**Background**

Data-centre operators fill shared enclosures with plug-in computers. They need a half-height blade server with two processors. The enclosure gives each bay 12 V, cooling air and network connections through a midplane, so the blade needs neither fans nor a power supply. Technicians swap blades in a running rack. About 100,000 a year are needed.

**Goals**

- Run two LGA 2011 processors of 85 W each and 24 DDR4 modules, 31.25 mm high.
- Hold two 2.5-inch SAS drives, 15 mm thick (SFF-8201, SFF-8482). They are swapped from the front, without tools, while the blade runs. Seating one takes up to 40 N at its plug. Each shows activity and status at the front.
- Take two mezzanine cards.
- Dock and release with one hand, without tools and without disturbing a neighbour. The midplane resists with up to 200 N; the hand should give no more than 120 N.
- Open for service without tools.

**Constraints**

- Bay: 203 mm high; the next blade's face is 50.8 mm from this one's left face. Depth at most 610 mm over everything, handle shut. Mass at most 7 kg.
- The blade hangs from a track centred 22.5 mm from its left face. The track takes a T-shaped head 24 mm wide, with a neck of up to 15 mm.
- Near the mouth, top and bottom, the bay has cut-outs whose edges a blade may push and pull against.
- The midplane takes two 4.5 mm guide pins, 55.5 mm apart, which must enter before any connector meets.
- Supply: 12 V, 37 A at most.
- Air: 20 l/s from front to rear, entering at 10 to 35 °C.
- Front cooling vents at most 6 mm across, and the gap to the next blade closed, against radio leakage.

## Design

**What the bay asks for**

At full rating the blade turns 12 V × 37 A = 444 W into heat. In 20 l/s of air that is a rise of 444 / (1.15 × 1005 × 0.020) = 19 K, so air at 35 °C leaves at 54 °C. The mechanical cases are 200 N of docking force, 7 kg (69 N) hanging from the track, and 40 N at each drive plug.

**Processors in line, memory beside them**

The walls leave 190 mm of height inside. Two heat sinks side by side, each 74 mm wide, would leave 43 mm, hardly five of the twelve rows of memory. I put the processors one behind the other, with six rows above and six below each. The rows are 9.2 mm apart. Module tops stand 40.5 mm from the outside of the floor and the cover's underside at 49.2 mm, so standard modules fit.

The innermost rows stand 41.3 mm from the middle, and the blanks for empty slots reach 3.65 mm to each side of their row. With nine fins in each outer pack the sinks would reach 43.2 mm, and four slots could not be filled. The outer packs therefore have five fins, and the sinks reach 43.2 − 4 × 1.6 = 36.8 mm, 0.85 mm clear of the blanks. The price is fin area: 0.21 m² for each sink instead of 0.25 m².

The rear processor breathes air that the front one has warmed, by 85 / (1.15 × 1005 × 0.020) = 3.7 K if it mixes fully. Its fins are therefore copper, which conducts better; the front sink's are aluminium. Each sink has about 0.21 m² of fin surface. At an assumed 30 W/m²K, 85 W needs 85 / (0.21 × 30) = 13.5 K above the air. Two flattened heat pipes spread the heat along the base. Four springs press each sink down with about 63 N each, 250 N in all, against a steel plate under the board.

**Drives above the board**

One drive bay takes 17 mm of the blade's width. Two stacked bays would end 5 mm above the board, too little for a 5.7 mm USB socket or a chip with its sink, 10.5 mm together. The drives therefore stand one above the other along the blade's height, both against the cover side. That leaves 22 mm between bays and board for air, ports and chips.

**One handle, two cams**

A straight push would take the full 200 N. A single lever at the top would pull about 80 mm off the signal connector's line: 200 N × 80 mm = 16 N m of skew on the guide pins. I use one full-height handle that slides 22 mm and drives a cam at each end through a steel link.

A sloping slot in each link turns its cam 19°. The horn bears about 21 mm from its pivot, so it moves 21 × 0.33 = 7 mm: a ratio of about 3:1. Allowing for dry friction I count on 2:1, or 100 N at the hand. The cams are 3 mm case-hardened steel. If one carried all 200 N, its horn would see 200 × 9 / (3.04 × 5.3² / 6) = 127 MPa. Each millimetre added to the horn adds 14 MPa, which this steel bears easily.

A sprung pawl at the top locks the handle out until the bay presses it. The handle is held shut by a catch that bites 1.2 mm behind an edge of the steel front screen. A button that goes in 2 mm lifts it.

**Swapping a drive**

Each drive sits in a steel tray with a plastic nose and a zinc lever. The lever's lug bears about 7 mm from the hinge and the finger pushes about 50 mm from it, so 40 N at the plug needs 40 × 7 / (50 + 7) = 5 N before friction. Opening the lever prises the drive 5.5 mm out; the plug overlaps its socket by 4.5 mm. Light pipes along the tray bring two lamps forward from the backplane. The lamps are 0.8 mm high and stand in the 1.4 mm between pipes and backplane.

**Shell and shielding**

The chassis is a 1 mm galvanised channel, closed by a 0.76 mm cover that slides down 35° slots and is held by a thumb latch. The steel screen behind the grille has vents of at most 4.1 × 5 mm. A 5 mm foam gasket on the drive cage is squeezed to 3.5 mm by the next blade.

**Processes at 100,000 a year**

- **Sheet parts:** progressive stamping from coil, which asks for one thickness per part, generous bends and holes clear of them. Links and cams are stamped and then hardened.
- **Handle and front frame:** pressure die casting in aluminium; the carrier levers, release button and release catch in zinc. They need draft and cored backs.
- **Grille, shroud, holders and latches:** injection moulding in flame-retardant PC-ABS, with even walls and few slides.
- **Heat sinks:** for the processors, stamped bases and fins soldered to the heat pipes, with the chip face then milled flat; for the small chips, extruded, sawn and grooved.
- **Boards:** laminated FR4, with heavy copper in the main board for 37 A.

Processors, sockets, memory, drives, connectors, lamps, heat pipes, gaskets, pins and screws are bought.

**Order of assembly**

1. Press standoffs and studs into the chassis, rivet on the rail, and fit the cam gears and drive cage.
2. Fit the front with its screen, then the handle, catch and button.
3. Slide the populated board under the cage onto two keyhole studs and screw it down. It comes out the same way, with the front left on.
4. Fit sinks, memory and blanks, then the cards, mezzanine bracket and backplane.
5. Lay in the shroud, slide the cover shut and push in the drives.

**Check against the brief**

- **Processors:** two sockets, but nothing yet to power them: missed; cooling at 85 W each to be tested.
- **Memory:** all 24 slots can be filled, with modules 31.25 mm high: met. Running them still waits for converters and memory buses: missed.
- **Drives:** two, swapped from the front in their carriers without tools: met. Each has two lamps on the backplane, for activity and status, and light pipes to the front; how bright they look there is to be tested. Changing the drive in a carrier takes a screwdriver. Live plugging and lever force to be tested.
- **Mezzanine cards:** two sockets and a hold-down latch are there; the fit is to be tested with real cards.
- **Docking:** missed until the blade can enter with its handle out and the horns reach the cut-outs. They will then bear at least 203 / 2 − 78 = 23.5 mm from their pivots, not 21 mm, so the 100 N becomes at least 100 × 23.5 / 21 = 112 N against 120 N, to be tested, since friction decides it. One hand, no tools, neighbours left in place: met once both are put right.
- **Service without tools:** the cover opens by a thumb latch, met. Boards inside are still screwed.
- **Size:** 202 mm high of 203, 50.3 mm wide of 50.8 and 549 mm deep over the guide pins of 610, met. The gasket fills the gap to the neighbour on purpose, and the pawl's horn gives way to the bay's roof.
- **Mass:** about 5.2 kg by estimate with four memory modules, and at most 20 × 18 g = 0.36 kg more with 24, against 7 kg; to be weighed with converters and cards.
- **Track:** a 24 mm head on a 14.4 mm neck, of 15 mm allowed, centred 22.5 mm from the left face, met. How rail and rivets bear the 69 N, also half drawn out, is still to be worked out.
- **Cut-outs:** when docked, the rear horns stand 5 mm out of the walls and the front ones 3.5 mm. The rear tips thus span 192 + 2 × 5 = 202 mm and fall short of the edges in a 203 mm bay: these horns must be longer, at some cost in leverage. With the handle out the front tips rise to 5.8 mm and span 192 + 2 × 5.8 = 203.6 mm, so they can strike the bay's mouth while the pawl, some 40 mm nearer the front, still locks the handle. On release they bite only 5.8 − 5.5 = 0.3 mm, at the very end of the stroke, so prising the blade out is missed too. Horns and pawl must be laid out together from the enclosure's cut-outs, so that the blade enters with its handle out and the front horns bite early enough to prise it out; entry and bite are to be tested in a bay.
- **Guide pins:** 4.5 mm thick, 55.5 mm apart and 10 mm ahead of the connectors, met.
- **37 A:** to be tested on the finished board.
- **Air:** to be tested. Only about a fifth of the front is open, so 20 l/s passes at roughly 10 m/s. The enclosure needs high-pressure fans; the buyer has yet to say what pressure they give. If the blade takes more, its front needs more vents.
- **Shielding:** the screen's vents measure at most 5.7 mm across their corners against 6 mm, and the 5 mm gasket fills a 3.5 mm gap: both met; leakage to be tested.
- **Volume:** every made part suits series tooling; cycle times and the number of tools for 100,000 a year aren't worked out yet.

Two more weak spots remain. A hard pull on the handle without the button acts 1.9 mm below the catch's pin and tends to lift the hook; beyond about 14 N, friction has to hold it. Pin or hook must be moved until the pull passes through the pin or above it. The board is also unfinished electrically: it has no voltage converters yet, and memory buses, clocks and serial lanes must still be routed before the blade can compute. Converters must be added near the sockets; their room and heat have to be worked out.

The converters, the new horns with their pawl and the moved catch pin or hook aren't yet in the model that follows. All three hold up its release, and all 24 modules must then be tried.

design.py (build123d, millimetres) builds the pieces and their assembly, and ends with product, the parts list, where each made piece names the folder of its shop programs. Its other words: bodies: what moves as one, the first standing still; joins: how the copies of a body hold; joints: a tree, each at 0 in the pose drawn; after: joints that move first; holds_by: the pair that keeps a setting, or hand, or load; stops: copies that meet at the end of a range; loops: pins that close a linkage; followers: pushed along until they touch; springs: their two ends; order: each copy with the way it comes from, and how far; show: about six seconds of the product at work; stands: false if it is held, hung or bolted down; mounted: what a wall, door or bench holds; comes_out: pulls right out; along: threaded on before the wire is fixed; pushed: stays until it is moved on; bends: pressed aside as the other moves; part_of: the larger machine; limbs: a latch, tab or flap that bends as part of its piece; yearly: how many are made in a year; spec: the ratings, loads, sizes and flows of such a product; turn: leaves its place by turning; tools: tool points with their payload. Part 1 of 3:

FILE: design.py
"""Half-height two-socket blade server.

Pieces are drawn as the blade lies open on the bench: X runs rearward from the chassis' front edge, Y from its
middle toward the top rail, Z up from the outside of its floor. UPRIGHT stands the blade on edge.
"""
from math import cos, radians, sin, tan

from build123d import *


# Shell
DEPTH, HALF, WIDTH = 485, 96, 50
MID = 101  # height of the middle above the feet
PILOT = 1.6  # for a thread-forming screw of 2
SHEET, THIN, LID_T, SCREEN_T, BRACKET_T = 1.0, 0.76, 1.21, 1.52, 1.52
COLLAR, LID_COLLAR = 1.3, 1.1  # extruded and tapped M3
INNER = HALF - SHEET
RIM = 48.9  # top of the walls
LEDGE_Y, LEDGE_STEP = -89.5, 2
LID_Z, LID_DEPTH = 46.05, 70
LID_TOP = LID_Z + LID_T
FIELD, FIELD_RISE = ((40.25, -2.25), 53.5, 159), 1  # the lid's raised middle: place, length and width; its ends lie a step lower
LID_RIBS, LID_RIB = [(37.5, -86), (50.5, 83.5)], (10, 1.6, 0.4, 0.7)  # length, width, height and corner of the top
LID_HOLES, DOG_BONE = [(62.5, -12.5), (52.5, 63.5), (62.5, 74), (62.5, -78.5), (52.5, -25)], (2.1, 2.4)  # a slot's two eyes: place and diameter
LID_SCREWS = [(x, y) for x in (21.5, 61.5) for y in (-90.4, 90.4)]
CPU_X = (318.5, 182)
SINK_BOLTS = [(x, y) for x in (-35, 35) for y in (-21.5, 21.5)]
DIMPLES = [  # middle, diameter of the top, height
    *[((c + x, y), 17, 1.4) for c in CPU_X for x, y in SINK_BOLTS],
    ((410.5, -22), 10, 1.2), ((453, 84), 11, 1.2), ((433, -76.5), 11, 1.2), ((412, 86), 5, 1.2), ((390, -76), 5, 1.2),
    ((52, 82), 3, 0.8), ((39, -83.5), 3, 0.8), ((84, -82.5), 3, 0.8),
    ((95, 30), 2, 0.6), ((83.5, -1), 2, 0.6), ((37, -1), 2, 0.6), ((95, -27.5), 2, 0.6),
]
RECESSES, RECESS_H = [((336.5, -61.5), 74, 38), ((452, 1.5), 38, 94)], 0.5  # middle, length, width
FLOOR_HOLES = [(105, 68.5), (100, -70)]
FLOOR_TABS, FLOOR_TAB_HALF = [(79, 3), (59, 1.5), (-59, 3), (-79, 1.5)], 2.5  # y and length; they locate the front panel
VENT_PITCH = 5.5
RAIL_X, RAIL_Z, RAIL_HIGH, RAIL_WEB, RAIL_LIP = 100, 22.5, 5, 7.2, 12
RAIL_RIVETS = (115, 235, 355, 470)
COVER_X, COVER_Z, COVER_SLOPE = 13, WIDTH - THIN, 35  # the cover leaves rearward along sloping slots
COVER_TABS, TAB_Z, TAB_LONG = (122, 294, 432), 40.5, 4
COVER_GAP, CONTACTS, CONTACT_D = 0.15, [(x, 46) for x in (27, 62, *range(112, DEPTH, 50))], 1.6  # dimples that earth the cover
WALL_LEAN = 0.5  # degrees that each wall leans out until the cover draws it in: it presses on the dimples
COVER_LATCH_X, COVER_LATCH_ARM, COVER_LATCH_TURN, COVER_BARB_Z = 173, 21, 4, 46.4  # root of the arm
COVER_SCREWS, COVER_WELL = [(COVER_LATCH_X - x, 88.5) for x in (5, 14)], (5.4, 0.9)  # the heads lie under flush
SHROUD_X, SHROUD_Z, SHROUD_TAB = (227, 282), 46.3, 10
HOLDER_X, HOLDER_Z, HOLDER_PEG, HOLDER_WELL = 85, 47.3, (78.5, -2.25), 0.6
CLIP_Y, CLIP_TAB, FINGER_WELL = 44.5, 2.75, ((86.3, 97), (68, 84.5), 1.8)  # the holder's two clips with the board's tabs in them, and its pockets
LATCH_X, LATCH_Y, LATCH_HALF, LATCH_SEAT, LATCH_BARB_Z = 92.2, 87, 4.7, 45.5, 41  # the backplane's latches
GASKET_X, GASKET_HALF, GASKET_T = (2, 11), 93, 5  # a neighbour 0.8 from the cover squeezes it 30%
SEAL_X, SEAL_HALF, SEAL_T = (27, 33), 79, 1.5  # a second one closes the gap between cover and cage

# Handle and cams
STROKE, CAM_TURN, LOCK_TURN, RELEASE_TURN = 22, 19, 9, 6.5
CAM_PIVOT, CAM_PIN, LOCK_PIVOT, LOCK_PIN = (66, 78), (40, 54), (32, 78), (46, 88.3)
HANDLE_PIN = (-13, 92.25)
LINK_PIN = (-19, HANDLE_PIN[1])  # keeps the handle square to its links; its hole opens on the left face
CAM_T, LINK_T, PLAY, SLOT_PLAY = 3.04, 2.66, 0.15, 0.4
LINK_Y, LINK_ROOT = (87.9, INNER - 0.3), 85.5  # edges of the tongue, and of its wider root
PIN_D, CAM_PIN_D, CAM_PIN_SEAT = 2, 4, 3.98  # spring pins and knurls are 0.2 to 0.3 larger before they are pressed in
BRACKET_Z = 26.3
CAM_Z = BRACKET_Z - PLAY - CAM_T
LINK_Z = CAM_Z - PLAY - LINK_T
CAM_MID = CAM_Z + CAM_T / 2
BRACKET_X = (CAM_PIVOT[0] + LOCK_PIVOT[0]) / 2
WALL_SCREW_Z, BRACKET_SCREW = 35, 27
LINK_PASS = ((LINK_ROOT - 0.4, INNER + 0.1), (LINK_Z - 0.4, LINK_Z + LINK_T + 0.4))  # through screen and panel
SCREEN_TABS, SCREEN_SCREWS = ((2.2, LINK_PASS[1][0]), (28.4, 37.6)), [(9, 15.3), (9, 33)]
WALL_SCREWS = [(BRACKET_X + x, WALL_SCREW_Z) for x in (-BRACKET_SCREW, BRACKET_SCREW)] + SCREEN_SCREWS
RIVET_D, RIVET_TAIL, RIVET_HEAD, RIVET_SHOULDER = 4.5, 3, (7.5, 1.6), BRACKET_Z - LINK_Z + PLAY
RIVET_SET = (4.5, 0.9)
LOCK_SPRING_X, LOCK_SPRING_Y, PEG = 37.5, 84.5, (2, 0.6)
CATCH_Y, HOOK_HALF, HOOK_END = 91, 1.9, 6.2  # the screen's edge that the release catch hooks behind, and the hook

# Front
FRONT_HALF, FACE_X, PANEL_WALL, HOOD_X = 97, -6, 1.6, -14
BAR_FRONT, BAR_BACK, BAR_Z, SEAM_Z = -41, -28.5, 5.1, 28.7
HANDLE_PARTING, FRAME_PARTING, FRAME_BAR_Z = 1.3, 49.5, 47
KEY = [(94.7, 3.6), (94.7, 12.6), (93.2, 14), (91.2, 13.8), (83.9, 7), (83.5, 5), (84.6, 3.6)]  # the release button's section
KEY_FACE, KEY_BOSS, KEY_PLAY = -36, ((91, 7.9), 6, 1), 0.25  # the boss: its middle, diameter and height
RELEASE_STEP, RELEASE_TRAVEL, RELEASE_Z, POCKET_Y = -23, 2, 7.3, 88  # floors of the button's and the catch's pockets
CATCH_NOSE, RELEASE_SPRING = (-26, 92.4), (-20.5, 92.4)  # where the button's wedge and the spring bear on the catch
GRILLE_PITCH, GRILLE_TOP, GRILLE_ROWS = 5.7, 81.5, 30
GRILLE_RIGHT_Z, GRILLE_LEFT_Z, HOOD_Z = (17.8, 23.6), (5.8, 15.9), 26.6  # where the left row begins, behind the handle
HOOD_VENT_Z = (24.8, 28.2)  # a third row, between the hood's ribs
SCREEN_LEFT_Z, SCREEN_RIGHT_Z = [(5, 10), (11.6, 16.6)], [(18.2, 23.2), HOOD_VENT_Z]  # no vent is over 5
LAMP_AT, LAMP_D = (41.5, 8.5), 3  # the blade's status lamp
USB_Y, USB_HOLE, PORT_Z, POWER_Y = (-48, -69.5), (6.95, 3.25), 11, 61.5
PLUNGER_X, POWER_GAP, SWITCH_TRAVEL = 1, 0.6, 0.3
POWER_SEAT = FACE_X + PANEL_WALL + 1
FRAME_SCREWS, FRAME_THREAD = [(-90.3, 43), (90.3, 43)], 5.6
PANEL_SCREWS = [(-86, 14), (86, 14)]
TIE_SCREW, TIE_Z = (-10.5, -3.9), 48.9

# Drive carriers, about the middle of their drive
BAY_Y, BAY_Z, BAY_HALF, BAY_FLOOR = (41.5, -46), 37.5, 38.65, -7.7
BAY_TAB, OUTER_TABS = (6, 7.6, 0.6), {1: (37.5,), -1: (50.5,)}  # length, and the staked head's length and height; places in the upper and lower bay
INNER_TABS = (22, 50)
DRIVE_X, DRIVE, DRIVE_HOLES = -6.5, (100.45, 69.85, 15), 61.72  # SFF-8201, 2.5 inch
DRIVE_END = DRIVE_X + DRIVE[0]
DRIVE_SCREWS = [(DRIVE_END - x, 3 - DRIVE[2] / 2) for x in (14, 90.6)]
SAS_Y, SAS_Z = -4.8, 3.5 - DRIVE[2] / 2  # SFF-8482 plug
NOSE_BACK, NOSE_FRONT, NOSE_HALF = -8.4, -19, 39.5
TRAY_Y = DRIVE[1] / 2 + THIN
SKIDS, SKID = [(24, -2), (60, -2)], (12, 2.8, 2.7, 1)  # length, width, height and corner of the top
NOSE_SCREWS = [(-20, 0), (17.4, -5.2)]
COMB_Y, COMB_T, CELL, CELL_PITCH, CELL_ROWS = (-13.2, 14.7), 1.2, 3.6, 4.5, 7  # the honeycomb behind the lever
LEVER_PIVOT, LEVER_BACK, LEVER_OPEN, LUG_FRONT = (-14.5, -34.5), -17.5, 60, -15.6
LEVER_VENTS, LEVER_VENT_HALF = [(-11.7, -7.6), (-5.9, 0.2), (1.9, 8), (9.7, 14.6)], 4.6
BUTTON_Y, BUTTON_TRAVEL, BUTTON_HALF, BUTTON_FLANGE = 28.9, 2, 5.2, LEVER_BACK + 1.3
WEDGE_Y, WEDGE_RISE, BUTTON_SPRING_Z = 27.6, 0.85, 3.6  # where the button's wedge meets the catch, and its slope
CATCH_X, CATCH_TOP, CATCH_ROOM, CATCH_LIFT = (-13, -8.5), 28.6, 34.3, WEDGE_RISE * BUTTON_TRAVEL
CHEEK, EJECT = 4.5, 5.5  # half the gap between the lever's bearings, and how far the open lever has prised the carrier out
FINGER_T, FINGER_BEND, FINGER_PITCH, FINGER_COUNT, FINGER_PRESS = 0.3, 6, 7, 9, 0.3  # the bend's radius is in thicknesses
LAMP_Z, PIPE_T, PIPE_Z, PIPE_PEGS = 2.25, 2.1, (3.4, 6.8), [(10, 5.1), (76, 5.1)]
PIPE_PEG, PIPE_HEAD = 1.8, 0.5  # heat-staked flush into countersinks of the rail
COIL_WIRE, COIL_R, COIL_Z, COIL_PITCH, COIL_TURNS, COIL_FREE = 0.5, 1.5, 1.6, 0.55, 4, 70  # lever spring
COIL_LEGS = ((9, 7.9), (38, 7.5))  # each leg's spread and length
COIL_ANGLE = 360 * COIL_TURNS + 180 - COIL_LEGS[0][0] - COIL_LEGS[1][0]

# Boards and what stands on them
VOLTS, AMPS = 12, 37  # the blade's rating
BOARD_Z, BOARD_T, CARD_T, CARD_LIFT, STANDOFF_D = 5, 2, 1.57, 10, 4.2
BOARD_TOP = BOARD_Z + BOARD_T
CARD_Z = BOARD_TOP + CARD_LIFT
BOARD_OUTLINE = [(2, -80), (78, -80), (78, -92.5), (484, -92.5), (484, 49), (479, 49), (479, 78), (484, 78), (484, 92.5),
                 (78, 92.5), (78, 70), (26, 70), (26, 80), (2, 80)]
BOARD_SCREWS = [(99, 86), (99, -82.5), (110.5, 21), (252, 83), (252, -82.5), (257.5, -24), (473, 58)]
STUDS, STUD_NECK, BOARD_SLIDE = [(19.5, 74), (19.5, -54.5)], 2.4, 8  # under the cage the board slides onto keyhole studs
GUIDES, GUIDE_PEG, GUIDE_FOOT = [(476, -11), (476, 44.5)], (-8, 2.5), 10  # a guide module's screw, its peg's place and size, its foot's height
BRACKET_SCREWS = [(412, 13), (458, -0.5)]  # the second, under the latch
NETWORK_SCREWS, FLASH_SCREWS = [(413, -76), (478, -81.5)], [(433, 87), (478, 87)]
STANDOFFS = BOARD_SCREWS + GUIDES + NETWORK_SCREWS + FLASH_SCREWS + BRACKET_SCREWS  # the last stands in the rear recess
NETWORK_OUTLINE = [(406, -92.5), (484, -92.5), (484, -69), (478, -69), (478, -32), (406, -32)]
FLASH_OUTLINE = [(427, 77), (484, 77), (484, 92.5), (427, 92.5)]
CARD_PLUGS = [(455, -39), (456, 85)]
NETWORK_CHIP, CHIPSET, STORAGE_CHIP = (443, -63), (48, -25), (48, 22)
CHIP, CHIP_SINK = (19, 2), (45, 28, 2, 8.5)  # sink: length, width, base, height
CLIP_WIRE, CLIP_BEND, CLIP_HALF, CLIP_LEG, CLIP_HOOK = 0.9, 2, 14.7, (5, 8), 6  # a leg runs level, then rises
CLIP_RISE, CLIP_FREE, ANCHOR_Y, ANCHOR_HALF, ANCHOR_WIRE = 15, 15, 18.5, 2.5, 0.8
CHIP_FINS, CHIP_FIN, CLIP_GROOVE = 11, 1, 2.6
DIMM, DIMM_SEAT, DIMM_NOTCH = (133.35, 31.25, 1.4), 2.2, (14.6, 17.6)  # JEDEC DDR4 DIMM
BANK_X, SLOT_FIRST, SLOT_PITCH = (328.5, 175.5), 41.3, 9.2
SLOTS = {(b, side * (k + 1)): (x, side * (SLOT_FIRST + k * SLOT_PITCH)) for b, x in enumerate(BANK_X) for side in (-1, 1) for k in range(6)}
MODULES = [(0, 3), (0, 6), (1, -3), (1, -6)]
BLANKS = [slot for slot in SLOTS if slot not in MODULES]
SUPPORTS = [(x, y) for x in BANK_X for y in (-85.5, -36.5, 36.5, 85.5)]  # under the board where modules are pressed in
BACKPLATE, BACKPLATE_T, FILM_T, FILM_HOLE = (42, 29, 5), 2.28, 0.2, 4  # half length, half width and corner
SOCKET_H, CPU_H, LOAD_FRAME_T, POST_H = 3.5, 4.5, 1.5, 5
SOCKET_WINDOW, LOAD_PLATE_Z = (10, 8), SOCKET_H + 2
LOAD_WIRE, LOAD_AXLE, LOAD_ARM = 2, (40.3, 3.1), (47, 29.5)  # a load lever: its axle's (x, z), and the corner of its arm
PLATE, PLATE_T = (25, 22, 2), 2.9  # the sink's face on the processor: half length, half width and corner
PLATE_Z = BOARD_TOP + SOCKET_H + CPU_H
SINK_Z = PLATE_Z + PLATE_T
POST_TOP = BOARD_TOP + LOAD_FRAME_T + POST_H
SINK_LONG, SINK_SHORT, BASE_T, SINK_SHOULDER = 103, 54, 3.04, 18
E_CLIP, E_CLIP_Z = (3.2, 7, 0.6), 1.2  # DIN 6799: groove, outside, thickness; it keeps screw and spring on the sink
FIN_T, FIN_PITCH, FIN_COUNT, FIN_HIGH = 0.3, 1.6, 9, 27
PACK = FIN_PITCH * FIN_COUNT
OUTER_FINS = 5  # in each outer pack: the sink clears the innermost row of memory
SINK_HALF = 2 * PACK + OUTER_FINS * FIN_PITCH
SINK_SPRING = POST_TOP + SINK_SHOULDER - SINK_Z - BASE_T
PIPE_WIDE, PIPE_Y, PIPE_BEND = 8, 6, 18
BACKPLANE_X = DRIVE_END + 3.15
BACKPLANE_BACK = BACKPLANE_X + CARD_T
BACKPLANE_HALF, BACKPLANE_Z, BACKPLANE_SCREWS = 86, (30.5, 47), [(-CLIP_Y, 43), (CLIP_Y, 43)]
FOOT_HALF, FOOT_Z = 4, 27.5  # behind each socket a foot of the backplane stands in the bay's floor
PULL_X, PULL_Y, PULL_Z, PULL_HALF, PULL_LEG = (76, 87, 106.5), -2, (21, 27.5), 31.5, 9  # the board's handle
PULL_FEET = [(PULL_X[0] + PULL_LEG / 2, y) for y in (PULL_LEG / 2 - PULL_HALF, PULL_HALF - PULL_LEG / 2)]
PULL_SCREWS = [(x, y + PULL_Y) for x, y in PULL_FEET]
PROBE_AT, PROBE, PROBE_NUTS = (242.75, 0), (6.5, 52.5, 5), (-31.5, 31.5)  # the long debug socket between the processors, and its two posts
FLEX_HALF, FLEX_T, FLEX_R, FLEX_SEAT = 10.25, 0.3, 7.5, 1.5
FLEX_TOP, FLEX_END, FLEX_JOG, FLEX_LOOP = (-2, 33.5), (108.5, -10.5), (103.5, 113), 119.5  # (y, z) on the backplane, (x, y) on the board
MEZZ_SOCKETS = [(438, -13.5), (438, 14.5)]
SIGNAL_AT, POWER_AT = (479, 16.8), (486, -22)  # the enclosure maker's own midplane sizes
DECK_Z, HOOD_TOP, HOOD_END, WALL = 31, 36, 496, 1.6
HOOD, WELLS = ((459, HOOD_END), (-9, 42.5)), [((405.5, 422.5), (6.8, 19.2)), ((452.6, 463.4), (-5.9, 4.9))]
MEZZ_PIVOT, MEZZ_Y, MEZZ_HALF = (413, 35.6), -0.5, 5
HOOK_Z, HOOK_T, HOOK_TURN = 41, 1, 7.5  # the latch's hook rocks on two thin ribs at this height
FORK_HALF, MEZZ_CHEEK, MEZZ_RIB = 2.4, 8.4, (1.7, 3.2)  # the gap of the latch's fork, the outside of its bearings, and its head's ribs

ADD, CUT = Mode.ADD, Mode.SUBTRACT
UPRIGHT = Plane(origin=(0, 0, MID), x_dir=(0, 1, 0), z_dir=(1, 0, 0)).location


def level(axis, at):
    """The sketch plane across an axis. Sketches read (x, y) on Z, (y, z) on X and (x, z) on Y."""
    return {"X": Plane.YZ.offset(at), "Y": Plane.XZ.offset(-at), "Z": Plane.XY.offset(at)}[axis]


def raise_sketch(sketch, axis, span, taper, mode):
    """Extrudes a sketch over span along an axis; the far end is smaller by the taper."""
    plane = level(axis, span[0])
    way = (level(axis, span[1]).origin - plane.origin)
    solids = [Solid.extrude(plane * face, way) for face in sketch.faces()]
    if taper:
        sides = lambda solid: [f for f in solid.faces() if abs(f.normal_at().dot(plane.z_dir)) < 0.01]
        solids = [s.draft(sides(s), Plane(plane.origin, z_dir=way), taper) for s in solids]
    add(solids, mode=mode)


def pad(axis, span, corners, taper=0, mode=ADD, r=0, at=((0, 0),)):
    """An extruded outline, at each place."""
    with BuildSketch() as sketch:
        with Locations(*at):
            Polygon(*counterclockwise(corners), align=None)
        if r:
            fillet(sketch.vertices(), r)
    raise_sketch(sketch.sketch, axis, span, taper, mode)


def block(x, y, z, pull="Z", taper=0, mode=ADD, r=0, at=((0, 0),)):
    """A box between two values on each axis, sketched at the first value along the pull."""
    span, u, v = {"X": (x, y, z), "Y": (y, x, z), "Z": (z, x, y)}[pull]
    pad(pull, span, [(u[0], v[0]), (u[1], v[0]), (u[1], v[1]), (u[0], v[1])], taper, mode, r, at)


def rounds(axis, span, d, at=((0, 0),), taper=0, mode=ADD):
    """Round bosses or holes."""
    with BuildSketch() as sketch:
        with Locations(*at):
            Circle(d / 2)
    raise_sketch(sketch.sketch, axis, span, taper, mode)


def emboss(span, at, long, wide, high, r):
    """Raises an oblong of a level sheet; the sizes are its top's."""
    for z, mode in zip(span[::-1], (ADD, CUT)):
        block(both(long / 2 + high), both(wide / 2 + high), (z, z + high), "Z", 45, mode, r + high, at)


def bent(axis, span, corners, t, r=1):
    """Sheet along a middle line, with an inside radius of r thicknesses."""
    with BuildSketch() as sketch:
        with BuildLine():
            FilletPolyline(*corners, radius=(r + 0.5) * t)
        trace(line_width=t)
    raise_sketch(sketch.sketch, axis, span, 0, ADD)


def counterclockwise(corners):
    area = sum(a[0] * b[1] - a[1] * b[0] for a, b in zip(corners, [*corners[1:], corners[0]]))
    return corners if area > 0 else corners[::-1]


def grown(corners, by):
    """The corners of a convex outline whose sides are moved outward."""
    face = offset(Polygon(*counterclockwise(corners), align=None, mode=Mode.PRIVATE), by, kind=Kind.INTERSECTION, mode=Mode.PRIVATE).face()
    return [tuple(edge @ 0)[:2] for edge in face.outer_wire().order_edges()]


def both(size):
    return (-size, size)


def inset(spans, by):
    return [(low + by, high - by) for low, high in spans]


def flipped(corners, side=-1):
    return [(x, side * y) for x, y in corners]


def mirrored(corners):
    """The whole outline from its half on +Y."""
    return [*corners, *flipped(corners)[::-1]]


def turned(point, pivot, angle):
    p = (Vector(point) - Vector(pivot)).rotate(Axis.Z, angle) + Vector(pivot)
    return p.X, p.Y


CAM_PIN_OPEN = turned(CAM_PIN, CAM_PIVOT, -CAM_TURN)
CAM_SLOT = (CAM_PIN, (CAM_PIN_OPEN[0] + STROKE, CAM_PIN_OPEN[1]))
LOCK_PIN_SET = turned(LOCK_PIN, LOCK_PIVOT, -LOCK_TURN)
KEY_POCKET, KEY_HOLLOW = grown(KEY, KEY_PLAY + 0.15), grown(KEY, -1.2)
GRILLE_Y = [GRILLE_TOP - k * GRILLE_PITCH for k in range(GRILLE_ROWS)]
GRILLE_LEFT = [y for y in GRILLE_Y if abs(y - POWER_Y) > 10 and abs(y - 38) > 5 and not USB_Y[1] - 10 < y < USB_Y[0] + 10]
FRONT_LEDGE = [(FACE_X - 0.2, FRONT_HALF), (-22, FRONT_HALF), (-27, 92), (-19, 89.3)]
FOOT = [(-7, -HALF - 0.3), (12, -HALF - 0.3), (12, -98.5), (8, -MID), (-8, -MID), (-11, -HALF - 0.3)]

# ---- Shell ----

def make_chassis():
    h, flange = SHEET / 2, LID_TOP + SHEET / 2
    wall = HALF - h
    channel = [(wall, h), (LEDGE_Y, h), (LEDGE_Y - LEDGE_STEP, LEDGE_STEP + h), (-wall, LEDGE_STEP + h)]
    rise = tan(radians(COVER_SLOPE))
    slot = [(-0.2, -0.2), (TAB_LONG + 0.3, -0.2), (TAB_LONG + 14.3, 14 * rise - 0.2), (8.6, 14 * rise), (8.6, 9 * rise + THIN + 0.1),
            (-0.2, THIN + 0.2)]
    walls = both(HALF + 1)
    with BuildPart() as chassis:
        bent("X", (0, DEPTH), [(wall, RIM), *channel, (-wall, RIM)], SHEET)
        block((-1, LID_DEPTH + 0.5), walls, (LID_Z - 1, WIDTH), "Y", mode=CUT)
        bent("X", (15, LID_DEPTH - 2), [(87, flange), (wall, flange), *channel, (-wall, flange), (-87, flange)], SHEET)
        pad("Z", (-1, 2), mirrored([(DEPTH + 1, 77), (DEPTH - 3, 73)]), mode=CUT)
        for y, long in FLOOR_TABS:
            block((-long, 2), both(FLOOR_TAB_HALF), (0, SHEET), r=1, at=[(0, y)])
        for at, d, high in DIMPLES:
            rounds("Z", (SHEET, SHEET + high), d + 2 * high, [at], 45)
            rounds("Z", (0, high), d + 2 * high, [at], 45, CUT)
        for at, long, wide in RECESSES:
            emboss((0, SHEET), [at], long, wide, RECESS_H, 2)
        rounds("Z", (0, SHEET), 3, FLOOR_HOLES, mode=CUT)
        rounds("Z", (0, SHEET), 10, [CAM_PIVOT, *flipped([CAM_PIVOT])], mode=CUT)
        rounds("Z", (0, SHEET + RECESS_H), STANDOFF_D, STANDOFFS + STUDS, mode=CUT)
        block(both(3.5), (92.5, HALF + 1), (-1, 3.5), mode=CUT, at=[(164, 0), (320, 0)])
        rounds("Z", (LID_Z, WIDTH), 3.2, LID_SCREWS, mode=CUT)
        block(both(1.7), (-91.8, -89.2), (LID_Z, WIDTH), mode=CUT, r=0.5, at=[(30.5 + VENT_PITCH * k, 0) for k in range(5)])
        # Both walls: cover slots, seats of shroud and backplane latches, cam slots, vents, screws
        pad("Y", walls, slot, mode=CUT, at=[(x, TAB_Z) for x in COVER_TABS])
        block((-0.2, SHROUD_TAB + 0.2), walls, (SHROUD_Z, WIDTH), "Y", mode=CUT, at=[(SHROUD_X[0], 0), (SHROUD_X[1] - SHROUD_TAB, 0)])
        for z in ((LATCH_SEAT, WIDTH), (LATCH_BARB_Z - 3.3, LATCH_BARB_Z + 0.15)):
            block(both(LATCH_HALF + 0.2), walls, z, "Y", mode=CUT, r=0.5, at=[(LATCH_X, 0)])
        block((51, 91), walls, (CAM_Z - 0.3, BRACKET_Z + 0.2), "Y", mode=CUT, r=0.5)
        block(both(1.7), walls, (39, 42.5), "Y", mode=CUT, r=0.5, at=[(22.5 + VENT_PITCH * k, 0) for k in range(8)])
        rounds("Y", walls, 3.3, WALL_SCREWS, mode=CUT)
        # Top wall: lock-out, cover latch, rail
        top = (INNER, HALF)
        block((12.5, 31), top, (CAM_Z - 0.3, BRACKET_Z + 0.2), "Y", mode=CUT, r=0.5)
        block(both(3.2), top, (COVER_BARB_Z - 3, COVER_BARB_Z + 0.15), "Y", mode=CUT, r=0.5, at=[(COVER_LATCH_X + COVER_LATCH_ARM, 0)])
        rounds("Y", top, 3.1, [(x, RAIL_Z) for x in RAIL_RIVETS], mode=CUT)
        for y, mode in ((INNER, ADD), (HALF, CUT)):
            rounds("Y", (y, y - PEG[1]), PEG[0], [(LOCK_SPRING_X, CAM_MID)], mode=mode)
    return chassis.part


def make_rail():
    h, web, long = SHEET / 2, RAIL_WEB - SHEET / 2, DEPTH - RAIL_X
    with BuildPart() as rail:
        bent("X", (0, long), [(RAIL_HIGH - h, -RAIL_LIP), (RAIL_HIGH - h, -web), (h, -web), (h, web), (RAIL_HIGH - h, web),
                              (RAIL_HIGH - h, RAIL_LIP)], SHEET)
        for s in (-1, 1):  # lead-in
            pad("Y", (0, RAIL_HIGH), flipped([(long - 10, RAIL_LIP), (long, RAIL_LIP), (long, RAIL_LIP - 2.5)], s), mode=CUT)
        rounds("Y", (0, SHEET), 3.1, [(x - RAIL_X, 0) for x in RAIL_RIVETS], mode=CUT)
    return rail.part


def make_cover():
    top, side, tab = WIDTH - THIN / 2, HALF + COVER_GAP + THIN / 2, TAB_Z + THIN / 2
    with BuildPart() as cover:
        bent("X", (COVER_X, DEPTH), [(side, 43.5), (side, top), (-side, top), (-side, 43.5)], THIN)
        for s in (-1, 1):
            for x in COVER_TABS:
                bent("X", (x, x + TAB_LONG), [(s * side, 44), (s * side, tab), (s * (INNER - 2), tab)], THIN)
            for y, mode in ((HALF, ADD), (HALF + THIN, CUT)):
                rounds("Y", (s * (y + COVER_GAP), s * y), CONTACT_D + 2 * COVER_GAP, CONTACTS, 45, mode)
        for z, mode in ((COVER_Z, ADD), (WIDTH, CUT)):
            rounds("Z", (z, z - COVER_WELL[1]), COVER_WELL[0] + 2 * COVER_WELL[1], COVER_SCREWS, 45, mode)
        rounds("Z", (RIM - 1, WIDTH), 2.3, COVER_SCREWS, mode=CUT)
        block(both(4.9), (80.8, 91.5), (COVER_Z, WIDTH), mode=CUT, r=1.5, at=[(COVER_LATCH_X + COVER_LATCH_ARM, 0)])
    return cover.part


def make_cover_latch():
    """About the root of its arm. The button slides inward and takes the barb out of the wall."""
    tip, under = COVER_LATCH_ARM, COVER_BARB_Z
    screws = [(x - COVER_LATCH_X, y) for x, y in COVER_SCREWS]
    with BuildPart() as latch:
        pad("Z", (under, COVER_Z), [(-19, 84), (0, 84), (0, 90.6), (tip - 5, 90.6), (tip - 5, 82.5), (tip + 5, 82.5), (tip + 5, 94.7),
                                    (tip - 5, 94.7), (tip - 5, 93), (-19, 93)], r=0.6)
        block((-19, tip + 3), (90.6, 93), (under, under - 2.8), taper=0.6)
        block((tip - 4, tip + 4), (83.5, 91), (COVER_Z, WIDTH), r=1.2)
        rounds("Z", (COVER_Z - 0.5, WIDTH), 5, [(tip, 87.2)], mode=CUT)
        pad("X", (tip - 3, tip + 3), [(92.8, under), (INNER + 0.8, under), (INNER + 0.8, under - 0.8), (94.4, under - 2.8), (92.8, under - 2.8)])
        rounds("Z", (under, under - 3.4), 5, screws, 1)
        rounds("Z", (COVER_Z, COVER_Z - COVER_WELL[1]), 7.6, screws, 45, CUT)
        rounds("Z", (COVER_Z, under - 3.4), PILOT, screws, mode=CUT)
    return latch.part


def bay_tabs(outer):
    """Place and lift of the tabs of the bay whose outer wall is on that side, about the middle of its drive."""
    wall = outer * (BAY_HALF + THIN / 2)
    return [(x, wall, 0) for x in OUTER_TABS[outer]] + [(x, -wall, FIELD_RISE) for x in INNER_TABS]


def make_cage_lid():
    tabs, (eye, d) = [(x, c + y) for c, outer in zip(BAY_Y, (1, -1)) for x, y, _ in bay_tabs(outer)], DOG_BONE
    through = (0, LID_T + FIELD_RISE)
    with BuildPart() as lid:
        block((0, LID_DEPTH), both(INNER - SHEET), (0, LID_T), r=1)
        block((-10, 4.5), both(5), (0, LID_T), r=1, at=[HOLDER_PEG])
        emboss((0, LID_T), [FIELD[0]], *FIELD[1:], FIELD_RISE, 1)
        emboss((0, LID_T), LID_RIBS, *LID_RIB)
        rounds("Z", through, 4.2, [HOLDER_PEG], mode=CUT)
        block(both(BAY_TAB[0] / 2), both(LID_T / 2), through, mode=CUT, at=tabs)
        rounds("Z", through, d, [(x + u, y) for x, y in tabs for u in both(eye)], mode=CUT)
        rounds("Z", through, 4, LID_HOLES, mode=CUT)
        rounds("Z", (0, -LID_COLLAR), 3 + LID_T, LID_SCREWS)
        rounds("Z", (LID_T, -LID_COLLAR), 3, LID_SCREWS, mode=CUT)
    return lid.part


def make_bay(outer, staked=True):
    """A channel that hangs from the cage lid by three staked tabs; about the middle of its drive."""
    side, floor, top = BAY_HALF + THIN / 2, BAY_FLOOR - THIN / 2, LID_Z - BAY_Z
    long, head, high = BAY_TAB
    with BuildPart() as bay:
        bent("X", (SCREEN_T + 0.3, 86), [(side, top), (side, floor), (-side, floor), (-side, top)], THIN)
        block((80, BACKPLANE_BACK + 1.6), both(FOOT_HALF + 3), (BAY_FLOOR, BAY_FLOOR - THIN), r=1, at=[(0, SAS_Y)])
        block((BACKPLANE_X - 0.2, BACKPLANE_BACK + 0.1), both(FOOT_HALF + 0.2), (BAY_FLOOR, BAY_FLOOR - THIN), mode=CUT, at=[(0, SAS_Y)])
        for x, y, lift in bay_tabs(outer):
            wall, seat = (y - THIN / 2, y + THIN / 2), [(x, top + lift)]
            block(both(long), wall, (-2, 0), "Y", at=seat)
            block(both(long / 2), wall, (0, LID_T + (0 if staked else high * head / long)), "Y", at=seat)
            if staked:
                block(both(head / 2), wall, (LID_T, LID_T + high), "Y", at=seat)
    return bay.part


def make_upper_bay(staked=True):
    return make_bay(1, staked)


def make_lower_bay(staked=True):
    return make_bay(-1, staked)


def make_screen():
    """The steel front wall behind the grille; the release hook catches in a window at its upper bend"""
    h, side, neck, edge = SCREEN_T / 2, INNER - SCREEN_T / 2, INNER - 2 * SCREEN_T, INNER - 0.2
    web, ear = (0, SCREEN_T), SCREEN_TABS[1][1] + 1.7
    half = [(neck, SHEET), (neck, ear), (edge, ear), (edge, LID_Z - 0.1)]
    wide, key, sill = BAY_HALF + 0.2, TRAY_Y + 0.6, BAY_FLOOR - 0.1  # the key stops the skid of a carrier that is upside down
    window = [(-wide, sill), (wide, sill), (wide, 12), (-key, 12), (-key, 2.6), (-wide, 2.6)]
    with BuildPart() as screen:
        pad("X", web, half + [(-y, z) for y, z in half[::-1]])
        for z in SCREEN_TABS:
            bent("Z", z, [(14, side), (h, side), (h, -side), (14, -side)], SCREEN_T)
        block((0, 14), (-87, -HALF), (0, 4.3), "X", mode=CUT)  # clears the ledge
        block((0, HOOK_END + 0.8), (CATCH_Y, HALF), both(HOOK_HALF + 0.7), "X", mode=CUT, at=[(0, RELEASE_Z)])
        for s in (-1, 1):
            block(web, [s * y for y in LINK_PASS[0]], LINK_PASS[1], "X", mode=CUT)
            rounds("Y", (s * (INNER - SCREEN_T), s * (INNER - SCREEN_T - COLLAR)), 3 + SCREEN_T, SCREEN_SCREWS)
        rounds("Y", both(HALF), 3, SCREEN_SCREWS, mode=CUT)
        pad("X", web, window, mode=CUT, r=0.6, at=[(y, BAY_Z) for y in BAY_Y])
        for rows, columns in ((SCREEN_RIGHT_Z, GRILLE_Y[:-1]), (SCREEN_LEFT_Z, GRILLE_LEFT[1:-1])):
            for z in rows:
                block(web, both(2.05), z, "X", mode=CUT, r=1, at=[(y, 0) for y in columns])
        rounds("X", web, LAMP_D + 0.6, [LAMP_AT], mode=CUT)
        block(web, *map(both, USB_HOLE), "X", mode=CUT, r=0.6, at=[(y, PORT_Z) for y in USB_Y])
        rounds("X", web, 4.8, [(POWER_Y, PORT_Z)], mode=CUT)
        rounds("X", web, 2.7, FRAME_SCREWS, mode=CUT)
        rounds("X", web, 2.3, PANEL_SCREWS, mode=CUT)
    return screen.part


# ---- Front ----

def hood_vents():
    with BuildPart() as vents:
        block((FACE_X + PANEL_WALL, HOOD_X + PANEL_WALL), both(1.95), HOOD_VENT_Z, "X", 0.6, at=[(y, 0) for y in GRILLE_Y[:-1]])
    return vents.part


def tab_notches():
    with BuildPart() as notches:
        for y, long in FLOOR_TABS:
            block((0, -long - 0.2), both(FLOOR_TAB_HALF + 0.2), (0, 2), "X", 0.6, at=[(y, 0)])
    return notches.part


def make_front_panel():
    back, half, vents, notches = FACE_X + PANEL_WALL, HALF + 0.4, hood_vents(), tab_notches()
    through = (back, FACE_X - 1)
    by_button = [y for y in GRILLE_Y if abs(y - POWER_Y) < 8]
    with BuildPart() as panel:
        block((0, FACE_X), both(half), (0.2, 49.5), "X", 0.6, r=1.5)
        block((0, back), both(INNER + 0.15), (1.8, 47.9), "X", 0.6, CUT, r=0.5)
        add(notches, mode=CUT)
        # The hood round the drives, ribbed on the left and slotted on the right
        block((FACE_X, HOOD_X), both(87), (HOOD_Z, 49.3), "X", 0.6)
        block((FACE_X, HOOD_X + 1), both(0.9), (25, 27), "X", 0.6, at=[(y + GRILLE_PITCH / 2, 0) for y in GRILLE_Y])
        for y in ((-88.9, BAY_Y[1] + 40), (BAY_Y[0] - 43.3, BAY_Y[0] + 40)):
            block((HOOD_X, back), y, (BAY_Z - 8.1, BAY_Z + 9.1), "X", 0.6, CUT)
        block((back, NOSE_BACK + 0.3), (38.8, 40.3), (BAY_Z - 8.3, BAY_Z + 7), "X", 0.6, at=[(y, 0) for y in BAY_Y])  # stops of the carriers
        block((back, FACE_X), (-89.2, -86.4), (BAY_Z - 8.4, BAY_Z + 9.3), "X")
        block((HOOD_X, FACE_X), (83.5, 88), (BAY_Z - 8.1, BAY_Z + 9.1), "X", 0.6, CUT)
        block((HOOD_X, FACE_X), both(2.2), (45, WIDTH), "X", 0.6, CUT, at=[(s * (12.5 + 6.4 * k) - 2.5, 0) for s in (-1, 1) for k in range(12)])
        block((HOOD_X, FACE_X), both(3.6), (FRAME_BAR_Z - 0.08, WIDTH), "X", 0.6, CUT, at=[(TIE_SCREW[1], 0)])
        rounds("Z", (WIDTH, 41.5), PILOT, [TIE_SCREW], mode=CUT)
        # Grille, ports, lamp and power button
        add(vents, mode=CUT)
        rounds("X", through, LAMP_D - 0.1, [LAMP_AT], mode=CUT)
        block(through, both(1.95), GRILLE_RIGHT_Z, "X", mode=CUT, at=[(y, 0) for y in GRILLE_Y[:-1] if y not in by_button])
        block(through, both(1.95), (19.4, GRILLE_RIGHT_Z[1]), "X", mode=CUT, at=[(y, 0) for y in by_button])
        block(through, both(1.95), GRILLE_LEFT_Z, "X", mode=CUT, at=[(y, 0) for y in GRILLE_LEFT[:-1]])
        block(through, *map(both, USB_HOLE), "X", mode=CUT, r=0.5, at=[(y, PORT_Z) for y in USB_Y])
        rounds("X", (FACE_X, FACE_X - 0.8), 15, [(POWER_Y, PORT_Z)], 30)
        rounds("X", through, 10.4, [(POWER_Y, PORT_Z)], mode=CUT)
        rounds("X", (FACE_X, FACE_X + 0.4), 4.5, [(38, 5)], mode=CUT)
        # Passages for the links and the release hook, and screw bosses
        for s in (-1, 1):
            block(through, [s * y for y in LINK_PASS[0]], LINK_PASS[1], "X", mode=CUT)
        block(through, (89.3, INNER + 0.05), (3.5, 11.2), "X", mode=CUT)
        rounds("X", (back, 0), 5.6, FRAME_SCREWS, 0.6)
        rounds("X", (back, 0), 4.4, PANEL_SCREWS, 0.6)
        rounds("X", (0, FACE_X), 2.8, FRAME_SCREWS, mode=CUT)
        rounds("X", (0, FACE_X), PILOT, PANEL_SCREWS, mode=CUT)
    return panel.part


def make_power_button():
    """Its face looks along -X; it is about its own axis."""
    back = FACE_X + PANEL_WALL
    with BuildPart() as button:
        rounds("X", (back, FACE_X - 0.5), 10)
        rounds("X", (back, POWER_SEAT), 12)
        rounds("X", (POWER_SEAT, POWER_SEAT + 1.2), 5.4)
        rounds("X", (POWER_SEAT, PLUNGER_X - POWER_GAP), 3, taper=1)
        rounds("X", (FACE_X - 0.5, FACE_X), 7, taper=45, mode=CUT)
    return button.part


def make_front_frame(drilled=True):
    outline = mirrored([(HOOD_X - 0.2, 87.3), (FACE_X, 87.3), (FACE_X, FRONT_HALF), *FRONT_LEDGE[1:3], (-19, 81)])
    ledge = [(FACE_X, FRONT_HALF), *FRONT_LEDGE[1:], (-18, 89.3), (-18, 94), (FACE_X, 94)]
    bar = (-18.3, LUG_FRONT - 0.2)
    with BuildPart() as frame:
        pad("Z", (FRAME_PARTING, FRAME_BAR_Z), outline, 1)
        pad("Z", (FRAME_PARTING, WIDTH + 0.3), outline, 35)
        for s in (-1, 1):
            pad("Z", (FRAME_PARTING, SEAM_Z + 0.9), flipped(ledge, s), 1)
            block((FACE_X - FRAME_THREAD, FACE_X), (s * 87.3, s * 95), (FRAME_PARTING, 40.3), taper=1)
        pad("Z", (FRAME_PARTING, 39), FOOT, 1)
        # The bars that the carrier levers hook behind
        block(bar, (BAY_Y[1] + 39.9, BAY_Y[0] - 40.1), (FRAME_PARTING, 26), taper=0.6)
        pad("Z", (FRAME_PARTING, SEAM_Z + 0.9), [(bar[1], BAY_Y[1] - 40.1), (bar[0], BAY_Y[1] - 40.1), (bar[0] - 0.7, -91), (bar[1], -91)], 0.6)
        block((HOOD_X - 1, TIE_SCREW[0] + 3), both(3.2), (FRAME_BAR_Z, FRAME_PARTING), r=2, at=[(0, TIE_SCREW[1])])
        rounds("Z", (FRAME_BAR_Z, WIDTH), 2.5, [TIE_SCREW], mode=CUT)
        rounds("Z", (TIE_Z, WIDTH), 4.4, [TIE_SCREW], mode=CUT)
        if drilled:
            rounds("X", (FACE_X, FACE_X - FRAME_THREAD), 2.5, FRAME_SCREWS, mode=CUT)
    return frame.part


def handle_pockets():
    """What the two slides form: the pockets from the rear, and the button's recess from the front."""
    back = FACE_X - 0.2
    with BuildPart() as rear:
        block((back, RELEASE_STEP), (POCKET_Y - 0.2, 95.3), (3.15, 11.4), "X", 0.7)
        block((back, -20), (-95.3, -88), (3.3, 11.4), "X", 0.7)
        pad("X", (back, -28), [(-88.5, 3.3), (-88.5, 11.4), (-81, 5), (-81, 3.3)], 0.7)
        for s in (-1, 1):
            block((back, -16.5), (s * 91, s * 95), (13.6, 17.4), "X", 0.7)
            block((back, LINK_PIN[0] - 3.1), (s * 87, s * 95.2), (LINK_Z - 0.35, LINK_Z + LINK_T + 0.35), "X", 0.7)
    with BuildPart() as front:
        pad("X", (BAR_FRONT, RELEASE_STEP), KEY_POCKET, 0.7)
    return rear.part, front.part

def make_handle(drilled=True):
    back = FACE_X - 0.2
    outline = mirrored([(BAR_BACK, 76), (-18, 86.5), (back, 86.5), *FRONT_LEDGE[:2], (BAR_FRONT, 78)])
    pockets = handle_pockets()
    with BuildPart() as handle:
        pad("Z", (HANDLE_PARTING, 18), outline, 1)
        pad("Z", (HANDLE_PARTING, 0.3), outline, 35)
        pad("X", (BAR_FRONT - 1, 0), [(-77.5, BAR_Z), (77.5, BAR_Z), (92.5, 18.5), (-92.5, 18.5)], mode=CUT)
        for s in (-1, 1):
            pad("Z", (HANDLE_PARTING, SEAM_Z), flipped([*FRONT_LEDGE, (back, 89.3)], s), 1)
        pad("Z", (HANDLE_PARTING, 9), FOOT, 1)
        add(list(pockets), mode=CUT)
        if drilled:
            rounds("Z", (0, SEAM_Z), PIN_D, [HANDLE_PIN, LINK_PIN, *flipped([HANDLE_PIN, LINK_PIN])], mode=CUT)
    return handle.part


def make_handle_grip():
    """The ribbed strip behind the handle's bar; it lies on z = 0."""
    with BuildPart() as grip:
        block(both(1.9), both(74), (0, 1.6))
        block(both(1.9), both(2.2), (1.6, 2.4), taper=20, at=[(0, 5.8 * k) for k in range(-12, 13)])
    return grip.part


def stem_slot():
    """What the side core forms."""
    x, y = HANDLE_PIN
    with BuildPart() as slot:
        block((x - PIN_D / 2 - RELEASE_TRAVEL - 0.3, x + PIN_D / 2), both(PIN_D / 2 + 0.1), (-20, RELEASE_Z - HOOK_HALF), r=1, at=[(0, y)])
    return slot.part


def make_release_button():
    """A hollow key that slides in its pocket. A wedge inside presses the catch's nose down; its stem runs on the handle's pin."""
    back, (at, d, high), (x, y), slot = RELEASE_STEP - RELEASE_TRAVEL, KEY_BOSS, HANDLE_PIN, stem_slot()
    rest, pressed = Vector(CATCH_NOSE), Vector(turned(CATCH_NOSE, HANDLE_PIN, RELEASE_TURN)) - (RELEASE_TRAVEL, 0)
    ramp = [tuple(rest + (rest - pressed) * k)[:2] for k in (0.65, -1.5)]
    floor, roof, stem = KEY_FACE + 1.5, KEY[0][0] - 0.6, (KEY[0][1] + 0.05, RELEASE_Z - HOOK_HALF - 0.2)
    with BuildPart() as button:
        pad("X", (back, KEY_FACE), KEY, 0.7)
        pad("Z", (0, 15), [(KEY_FACE, 86.5), (KEY_FACE + 2.5, 83), (KEY_FACE, 83)], mode=CUT)
        rounds("X", (KEY_FACE, KEY_FACE - high), d, [at], 3)
        fillet(button.edges().sort_by(Axis.X)[0], 0.6)
        pad("X", (back, floor + 1), KEY_HOLLOW, 1, CUT)
        pad("Z", (stem[0] + 0.6, RELEASE_Z + HOOK_HALF), [(floor, roof), (ramp[0][0], roof), *ramp, (floor, ramp[1][1] - 0.2)])
        block((back - 1, x + 3), (y - 3.6, y + 2.3), stem, "X", 0.5)
        block((floor, back - 1), (y - 3.6, y + 1.8), (stem[0] + 0.6, stem[1]), "X")
        add(slot, mode=CUT)
    return button.part


def make_release_catch():
    """A rocker about the handle's upper pin: when its nose is pressed down, the hook lifts off the screen"""
    hook, (x, y), (u, v) = SCREEN_T + 0.5, CATCH_NOSE, RELEASE_SPRING
    side = [(x + 2, y + 0.7), (x, y), (x, y - 1.2), (u - 3, y - 1.2), (u - 1.8, v), (u + 1.8, v), (-17, 90.65), (-15, 89.8), (-11, 89.8),
            (-8, CATCH_Y + 0.05), (hook, CATCH_Y + 0.05), (hook, 89.8), (hook + 0.7, 89.8), (HOOK_END, 92.1), (HOOK_END, 92.6), (-10, 94.6), (u, 94.5)]
    with BuildPart() as catch:
        for way in both(HOOK_HALF):
            pad("Z", (RELEASE_Z, RELEASE_Z + way), side, 0.6)
        rounds("Z", (RELEASE_Z, RELEASE_Z + 3.7), 4.2, [HANDLE_PIN], 0.6)
        rounds("Y", (v + 0.5, v - 1.2), 2, [(u, RELEASE_Z)])
        rounds("Z", (0, 15), PIN_D + 0.2, [HANDLE_PIN], mode=CUT)
    return catch.part


# ---- Cam gear ----

def make_cam_bracket():
    """About its middle, on the underside of its shelf; one at each wall."""
    t, h = BRACKET_T, BRACKET_T / 2
    screws = [(x, WALL_SCREW_Z - BRACKET_Z) for x in both(BRACKET_SCREW)]
    with BuildPart() as bracket:
        bent("X", both(33), [(71, h), (INNER - h, h), (INNER - h, 13)], t)
        rounds("Z", (0, t), RIVET_TAIL + 0.1, [(p[0] - BRACKET_X, p[1]) for p in (CAM_PIVOT, LOCK_PIVOT)], mode=CUT)
        rounds("Y", (INNER - t, INNER - t - COLLAR), 3 + t, screws)
        rounds("Y", (INNER, 90), 3, screws, mode=CUT)
    return bracket.part


def make_link():
    """Slides on two rivets, whose slot stops it both ways. The sloping slot turns the cam. The lock-out's pin runs in the step
    of the outer edge, and drops into the notch at its end."""
    (tongue, edge), tip = LINK_Y, LINK_PIN[0] - 2.8
    guide = (Vector(LOCK_PIVOT) + (SLOT_PLAY / 2, 0), Vector(CAM_PIVOT) + (STROKE - SLOT_PLAY / 2, 0), RIVET_D + SLOT_PLAY)
    notch, wide = [(x + STROKE, y) for x, y in (LOCK_PIN, LOCK_PIN_SET)], CAM_PIN_D + 0.2
    with BuildPart() as link:
        pad("Z", (0, LINK_T), [(tip, edge), (tip, tongue), (0, tongue), (8, LINK_ROOT), (25, LINK_ROOT), (27, 72), (33, 48), (44, 48), (94, 72),
                               (94, edge)], r=2)
        block((-4.5, STROKE + 4.5), (-wide / 2, 10), (0, LINK_T), mode=CUT, r=1, at=[LOCK_PIN])
        with BuildSketch():
            for a, b, across in (guide, (*CAM_SLOT, wide), (*notch, wide)):
                SlotCenterPoint((Vector(a) + Vector(b)) / 2, b, across)
        extrude(amount=LINK_T, mode=CUT)
        rounds("Z", (0, LINK_T), PIN_D, [HANDLE_PIN, LINK_PIN], mode=CUT)
        rounds("Z", (0, LINK_T), 4, [(83, 87.5)], mode=CUT)  # for the die's pilot
    return link.part


def make_cam():
    """About its pivot. The rear horn draws the blade in; the front horn meets the bay first, and prises the blade out."""
    pin = (CAM_PIN[0] - CAM_PIVOT[0], CAM_PIN[1] - CAM_PIVOT[1])
    with BuildPart() as cam:
        pad("Z", (0, CAM_T), [(-8, 21.5), (-12, 21.5), (-11, 9), (-8, -2), (-14, -12), (-30, -19), (-32, -27), (-25, -30.5), (-3, -14),
                              (7, -4), (17.5, 14), (16, 23), (11.5, 23), (12.2, 14), (-6, 14)], r=1.6)
        rounds("Z", (0, CAM_T), RIVET_D + 0.15, mode=CUT)
        rounds("Z", (0, CAM_T), CAM_PIN_SEAT, [pin], mode=CUT)
    return cam.part


def make_lock_out():
    """About its pivot. With the handle out its pin drops into the link's notch, until the bay presses its horn; a low bay
    presses the horn further, against the spring."""
    x, y = LOCK_PIVOT
    a, b, seat = LOCK_SPRING_X - x - 1.7, LOCK_SPRING_X - x + 1.7, LOCK_SPRING_Y - y
    with BuildPart() as pawl:
        pad("Z", (0, CAM_T), [(-13.6, 25), (-16.4, 25), (-12, 12), (-6, -6), (6, -6), (19, 5), (19, 11.5), (15, 14.7), (9.5, 15.1),
                              (b, seat + 1.5), (b, seat), (a, seat), (a, seat + 1.5), (1.3, 14.2), (-3, 14.2)], r=0.8)
        rounds("Z", (0, CAM_T), RIVET_D + 0.15, mode=CUT)
        rounds("Z", (0, CAM_T), CAM_PIN_SEAT, [(LOCK_PIN[0] - x, LOCK_PIN[1] - y)], mode=CUT)
    return pawl.part


def make_shoulder_rivet(staked=True):
    """Its shoulder ends on z = 0, under the bracket."""
    d, high = RIVET_SET
    with BuildPart() as rivet:
        rounds("Z", (-RIVET_SHOULDER, -RIVET_SHOULDER - RIVET_HEAD[1]), RIVET_HEAD[0])
        fillet(rivet.edges().sort_by(Axis.Z)[0], 0.5)
        rounds("Z", (0, -RIVET_SHOULDER), RIVET_D)
        rounds("Z", (0, BRACKET_T + (0 if staked else high * (d / RIVET_TAIL) ** 2)), RIVET_TAIL)
        if staked:
            rounds("Z", (BRACKET_T, BRACKET_T + high), d)
    return rivet.part


# ---- Drive carrier ----

def honeycomb():
    step = CELL_PITCH * cos(radians(30))
    with BuildSketch() as cells:
        for row in range(CELL_ROWS):
            with Locations((COMB_Y[1] - CELL_PITCH / 2 - row * step, 0)), GridLocations(0, CELL_PITCH, 1, 2 + row % 2):
                RegularPolygon(CELL / 2, 6, major_radius=False)
    return cells.sketch


def make_carrier_tray():
    """Both rails and the honeycomb shield in one strip."""
    web, side, (long, wide, high, r), cells = NOSE_BACK + THIN / 2, TRAY_Y - THIN / 2, SKID, honeycomb()
    with BuildPart() as tray:
        bent("Z", (BAY_FLOOR, LID_Z - BAY_Z - 0.3), [(88, side), (web, side), (web, -side), (88, -side)], THIN)
        for s in (-1, 1):
            for y, mode in ((TRAY_Y, ADD), (TRAY_Y - THIN, CUT)):
                block(both(long / 2 + high), (s * y, s * (y + high)), both(wide / 2 + high), "Y", 45, mode, r + high, SKIDS)
        rounds("Y", both(TRAY_Y), 3.2, DRIVE_SCREWS, mode=CUT)
        rounds("Y", (0, TRAY_Y), PIPE_PEG, PIPE_PEGS, mode=CUT)
        rounds("Y", (TRAY_Y - THIN, TRAY_Y - THIN + PIPE_HEAD), PIPE_PEG + 2 * PIPE_HEAD, PIPE_PEGS, 45, CUT)
        raise_sketch(cells, "X", (NOSE_BACK, NOSE_BACK + THIN), 0, CUT)
        rounds("X", (NOSE_BACK, NOSE_BACK + THIN), 2.3, NOSE_SCREWS, mode=CUT)
    return tray.part


def make_carrier_spring():
    """A comb behind the shield. Its fingers press on the cage lid: they earth the drive before its plug meets, close the gap
    over it and hold the rails on the bay's floor"""
    t, half, lid = FINGER_T, FINGER_PITCH * FINGER_COUNT / 2 - 0.5, LID_Z - BAY_Z
    web, top = NOSE_BACK + THIN, DRIVE[2] / 2 + 0.35 + t / 2
    with BuildPart() as spring:
        bent("Y", both(half), [(web + t / 2, 5), (web + t / 2, top), (1, top), (5, lid + FINGER_PRESS - t / 2), (8.5, lid - 0.35)], t, FINGER_BEND)
        block((-4, 10), both(0.5), (7, 10), mode=CUT, at=[(0, k * FINGER_PITCH - half - 0.5) for k in range(1, FINGER_COUNT)])
        for y, z in NOSE_SCREWS:
            block((web, web + t), (y - 2.3, y + 2.3), (z - 2.2, 6), "X", r=0.6)
        rounds("X", (web, web + t), 2.3, NOSE_SCREWS, mode=CUT)
    return spring.part
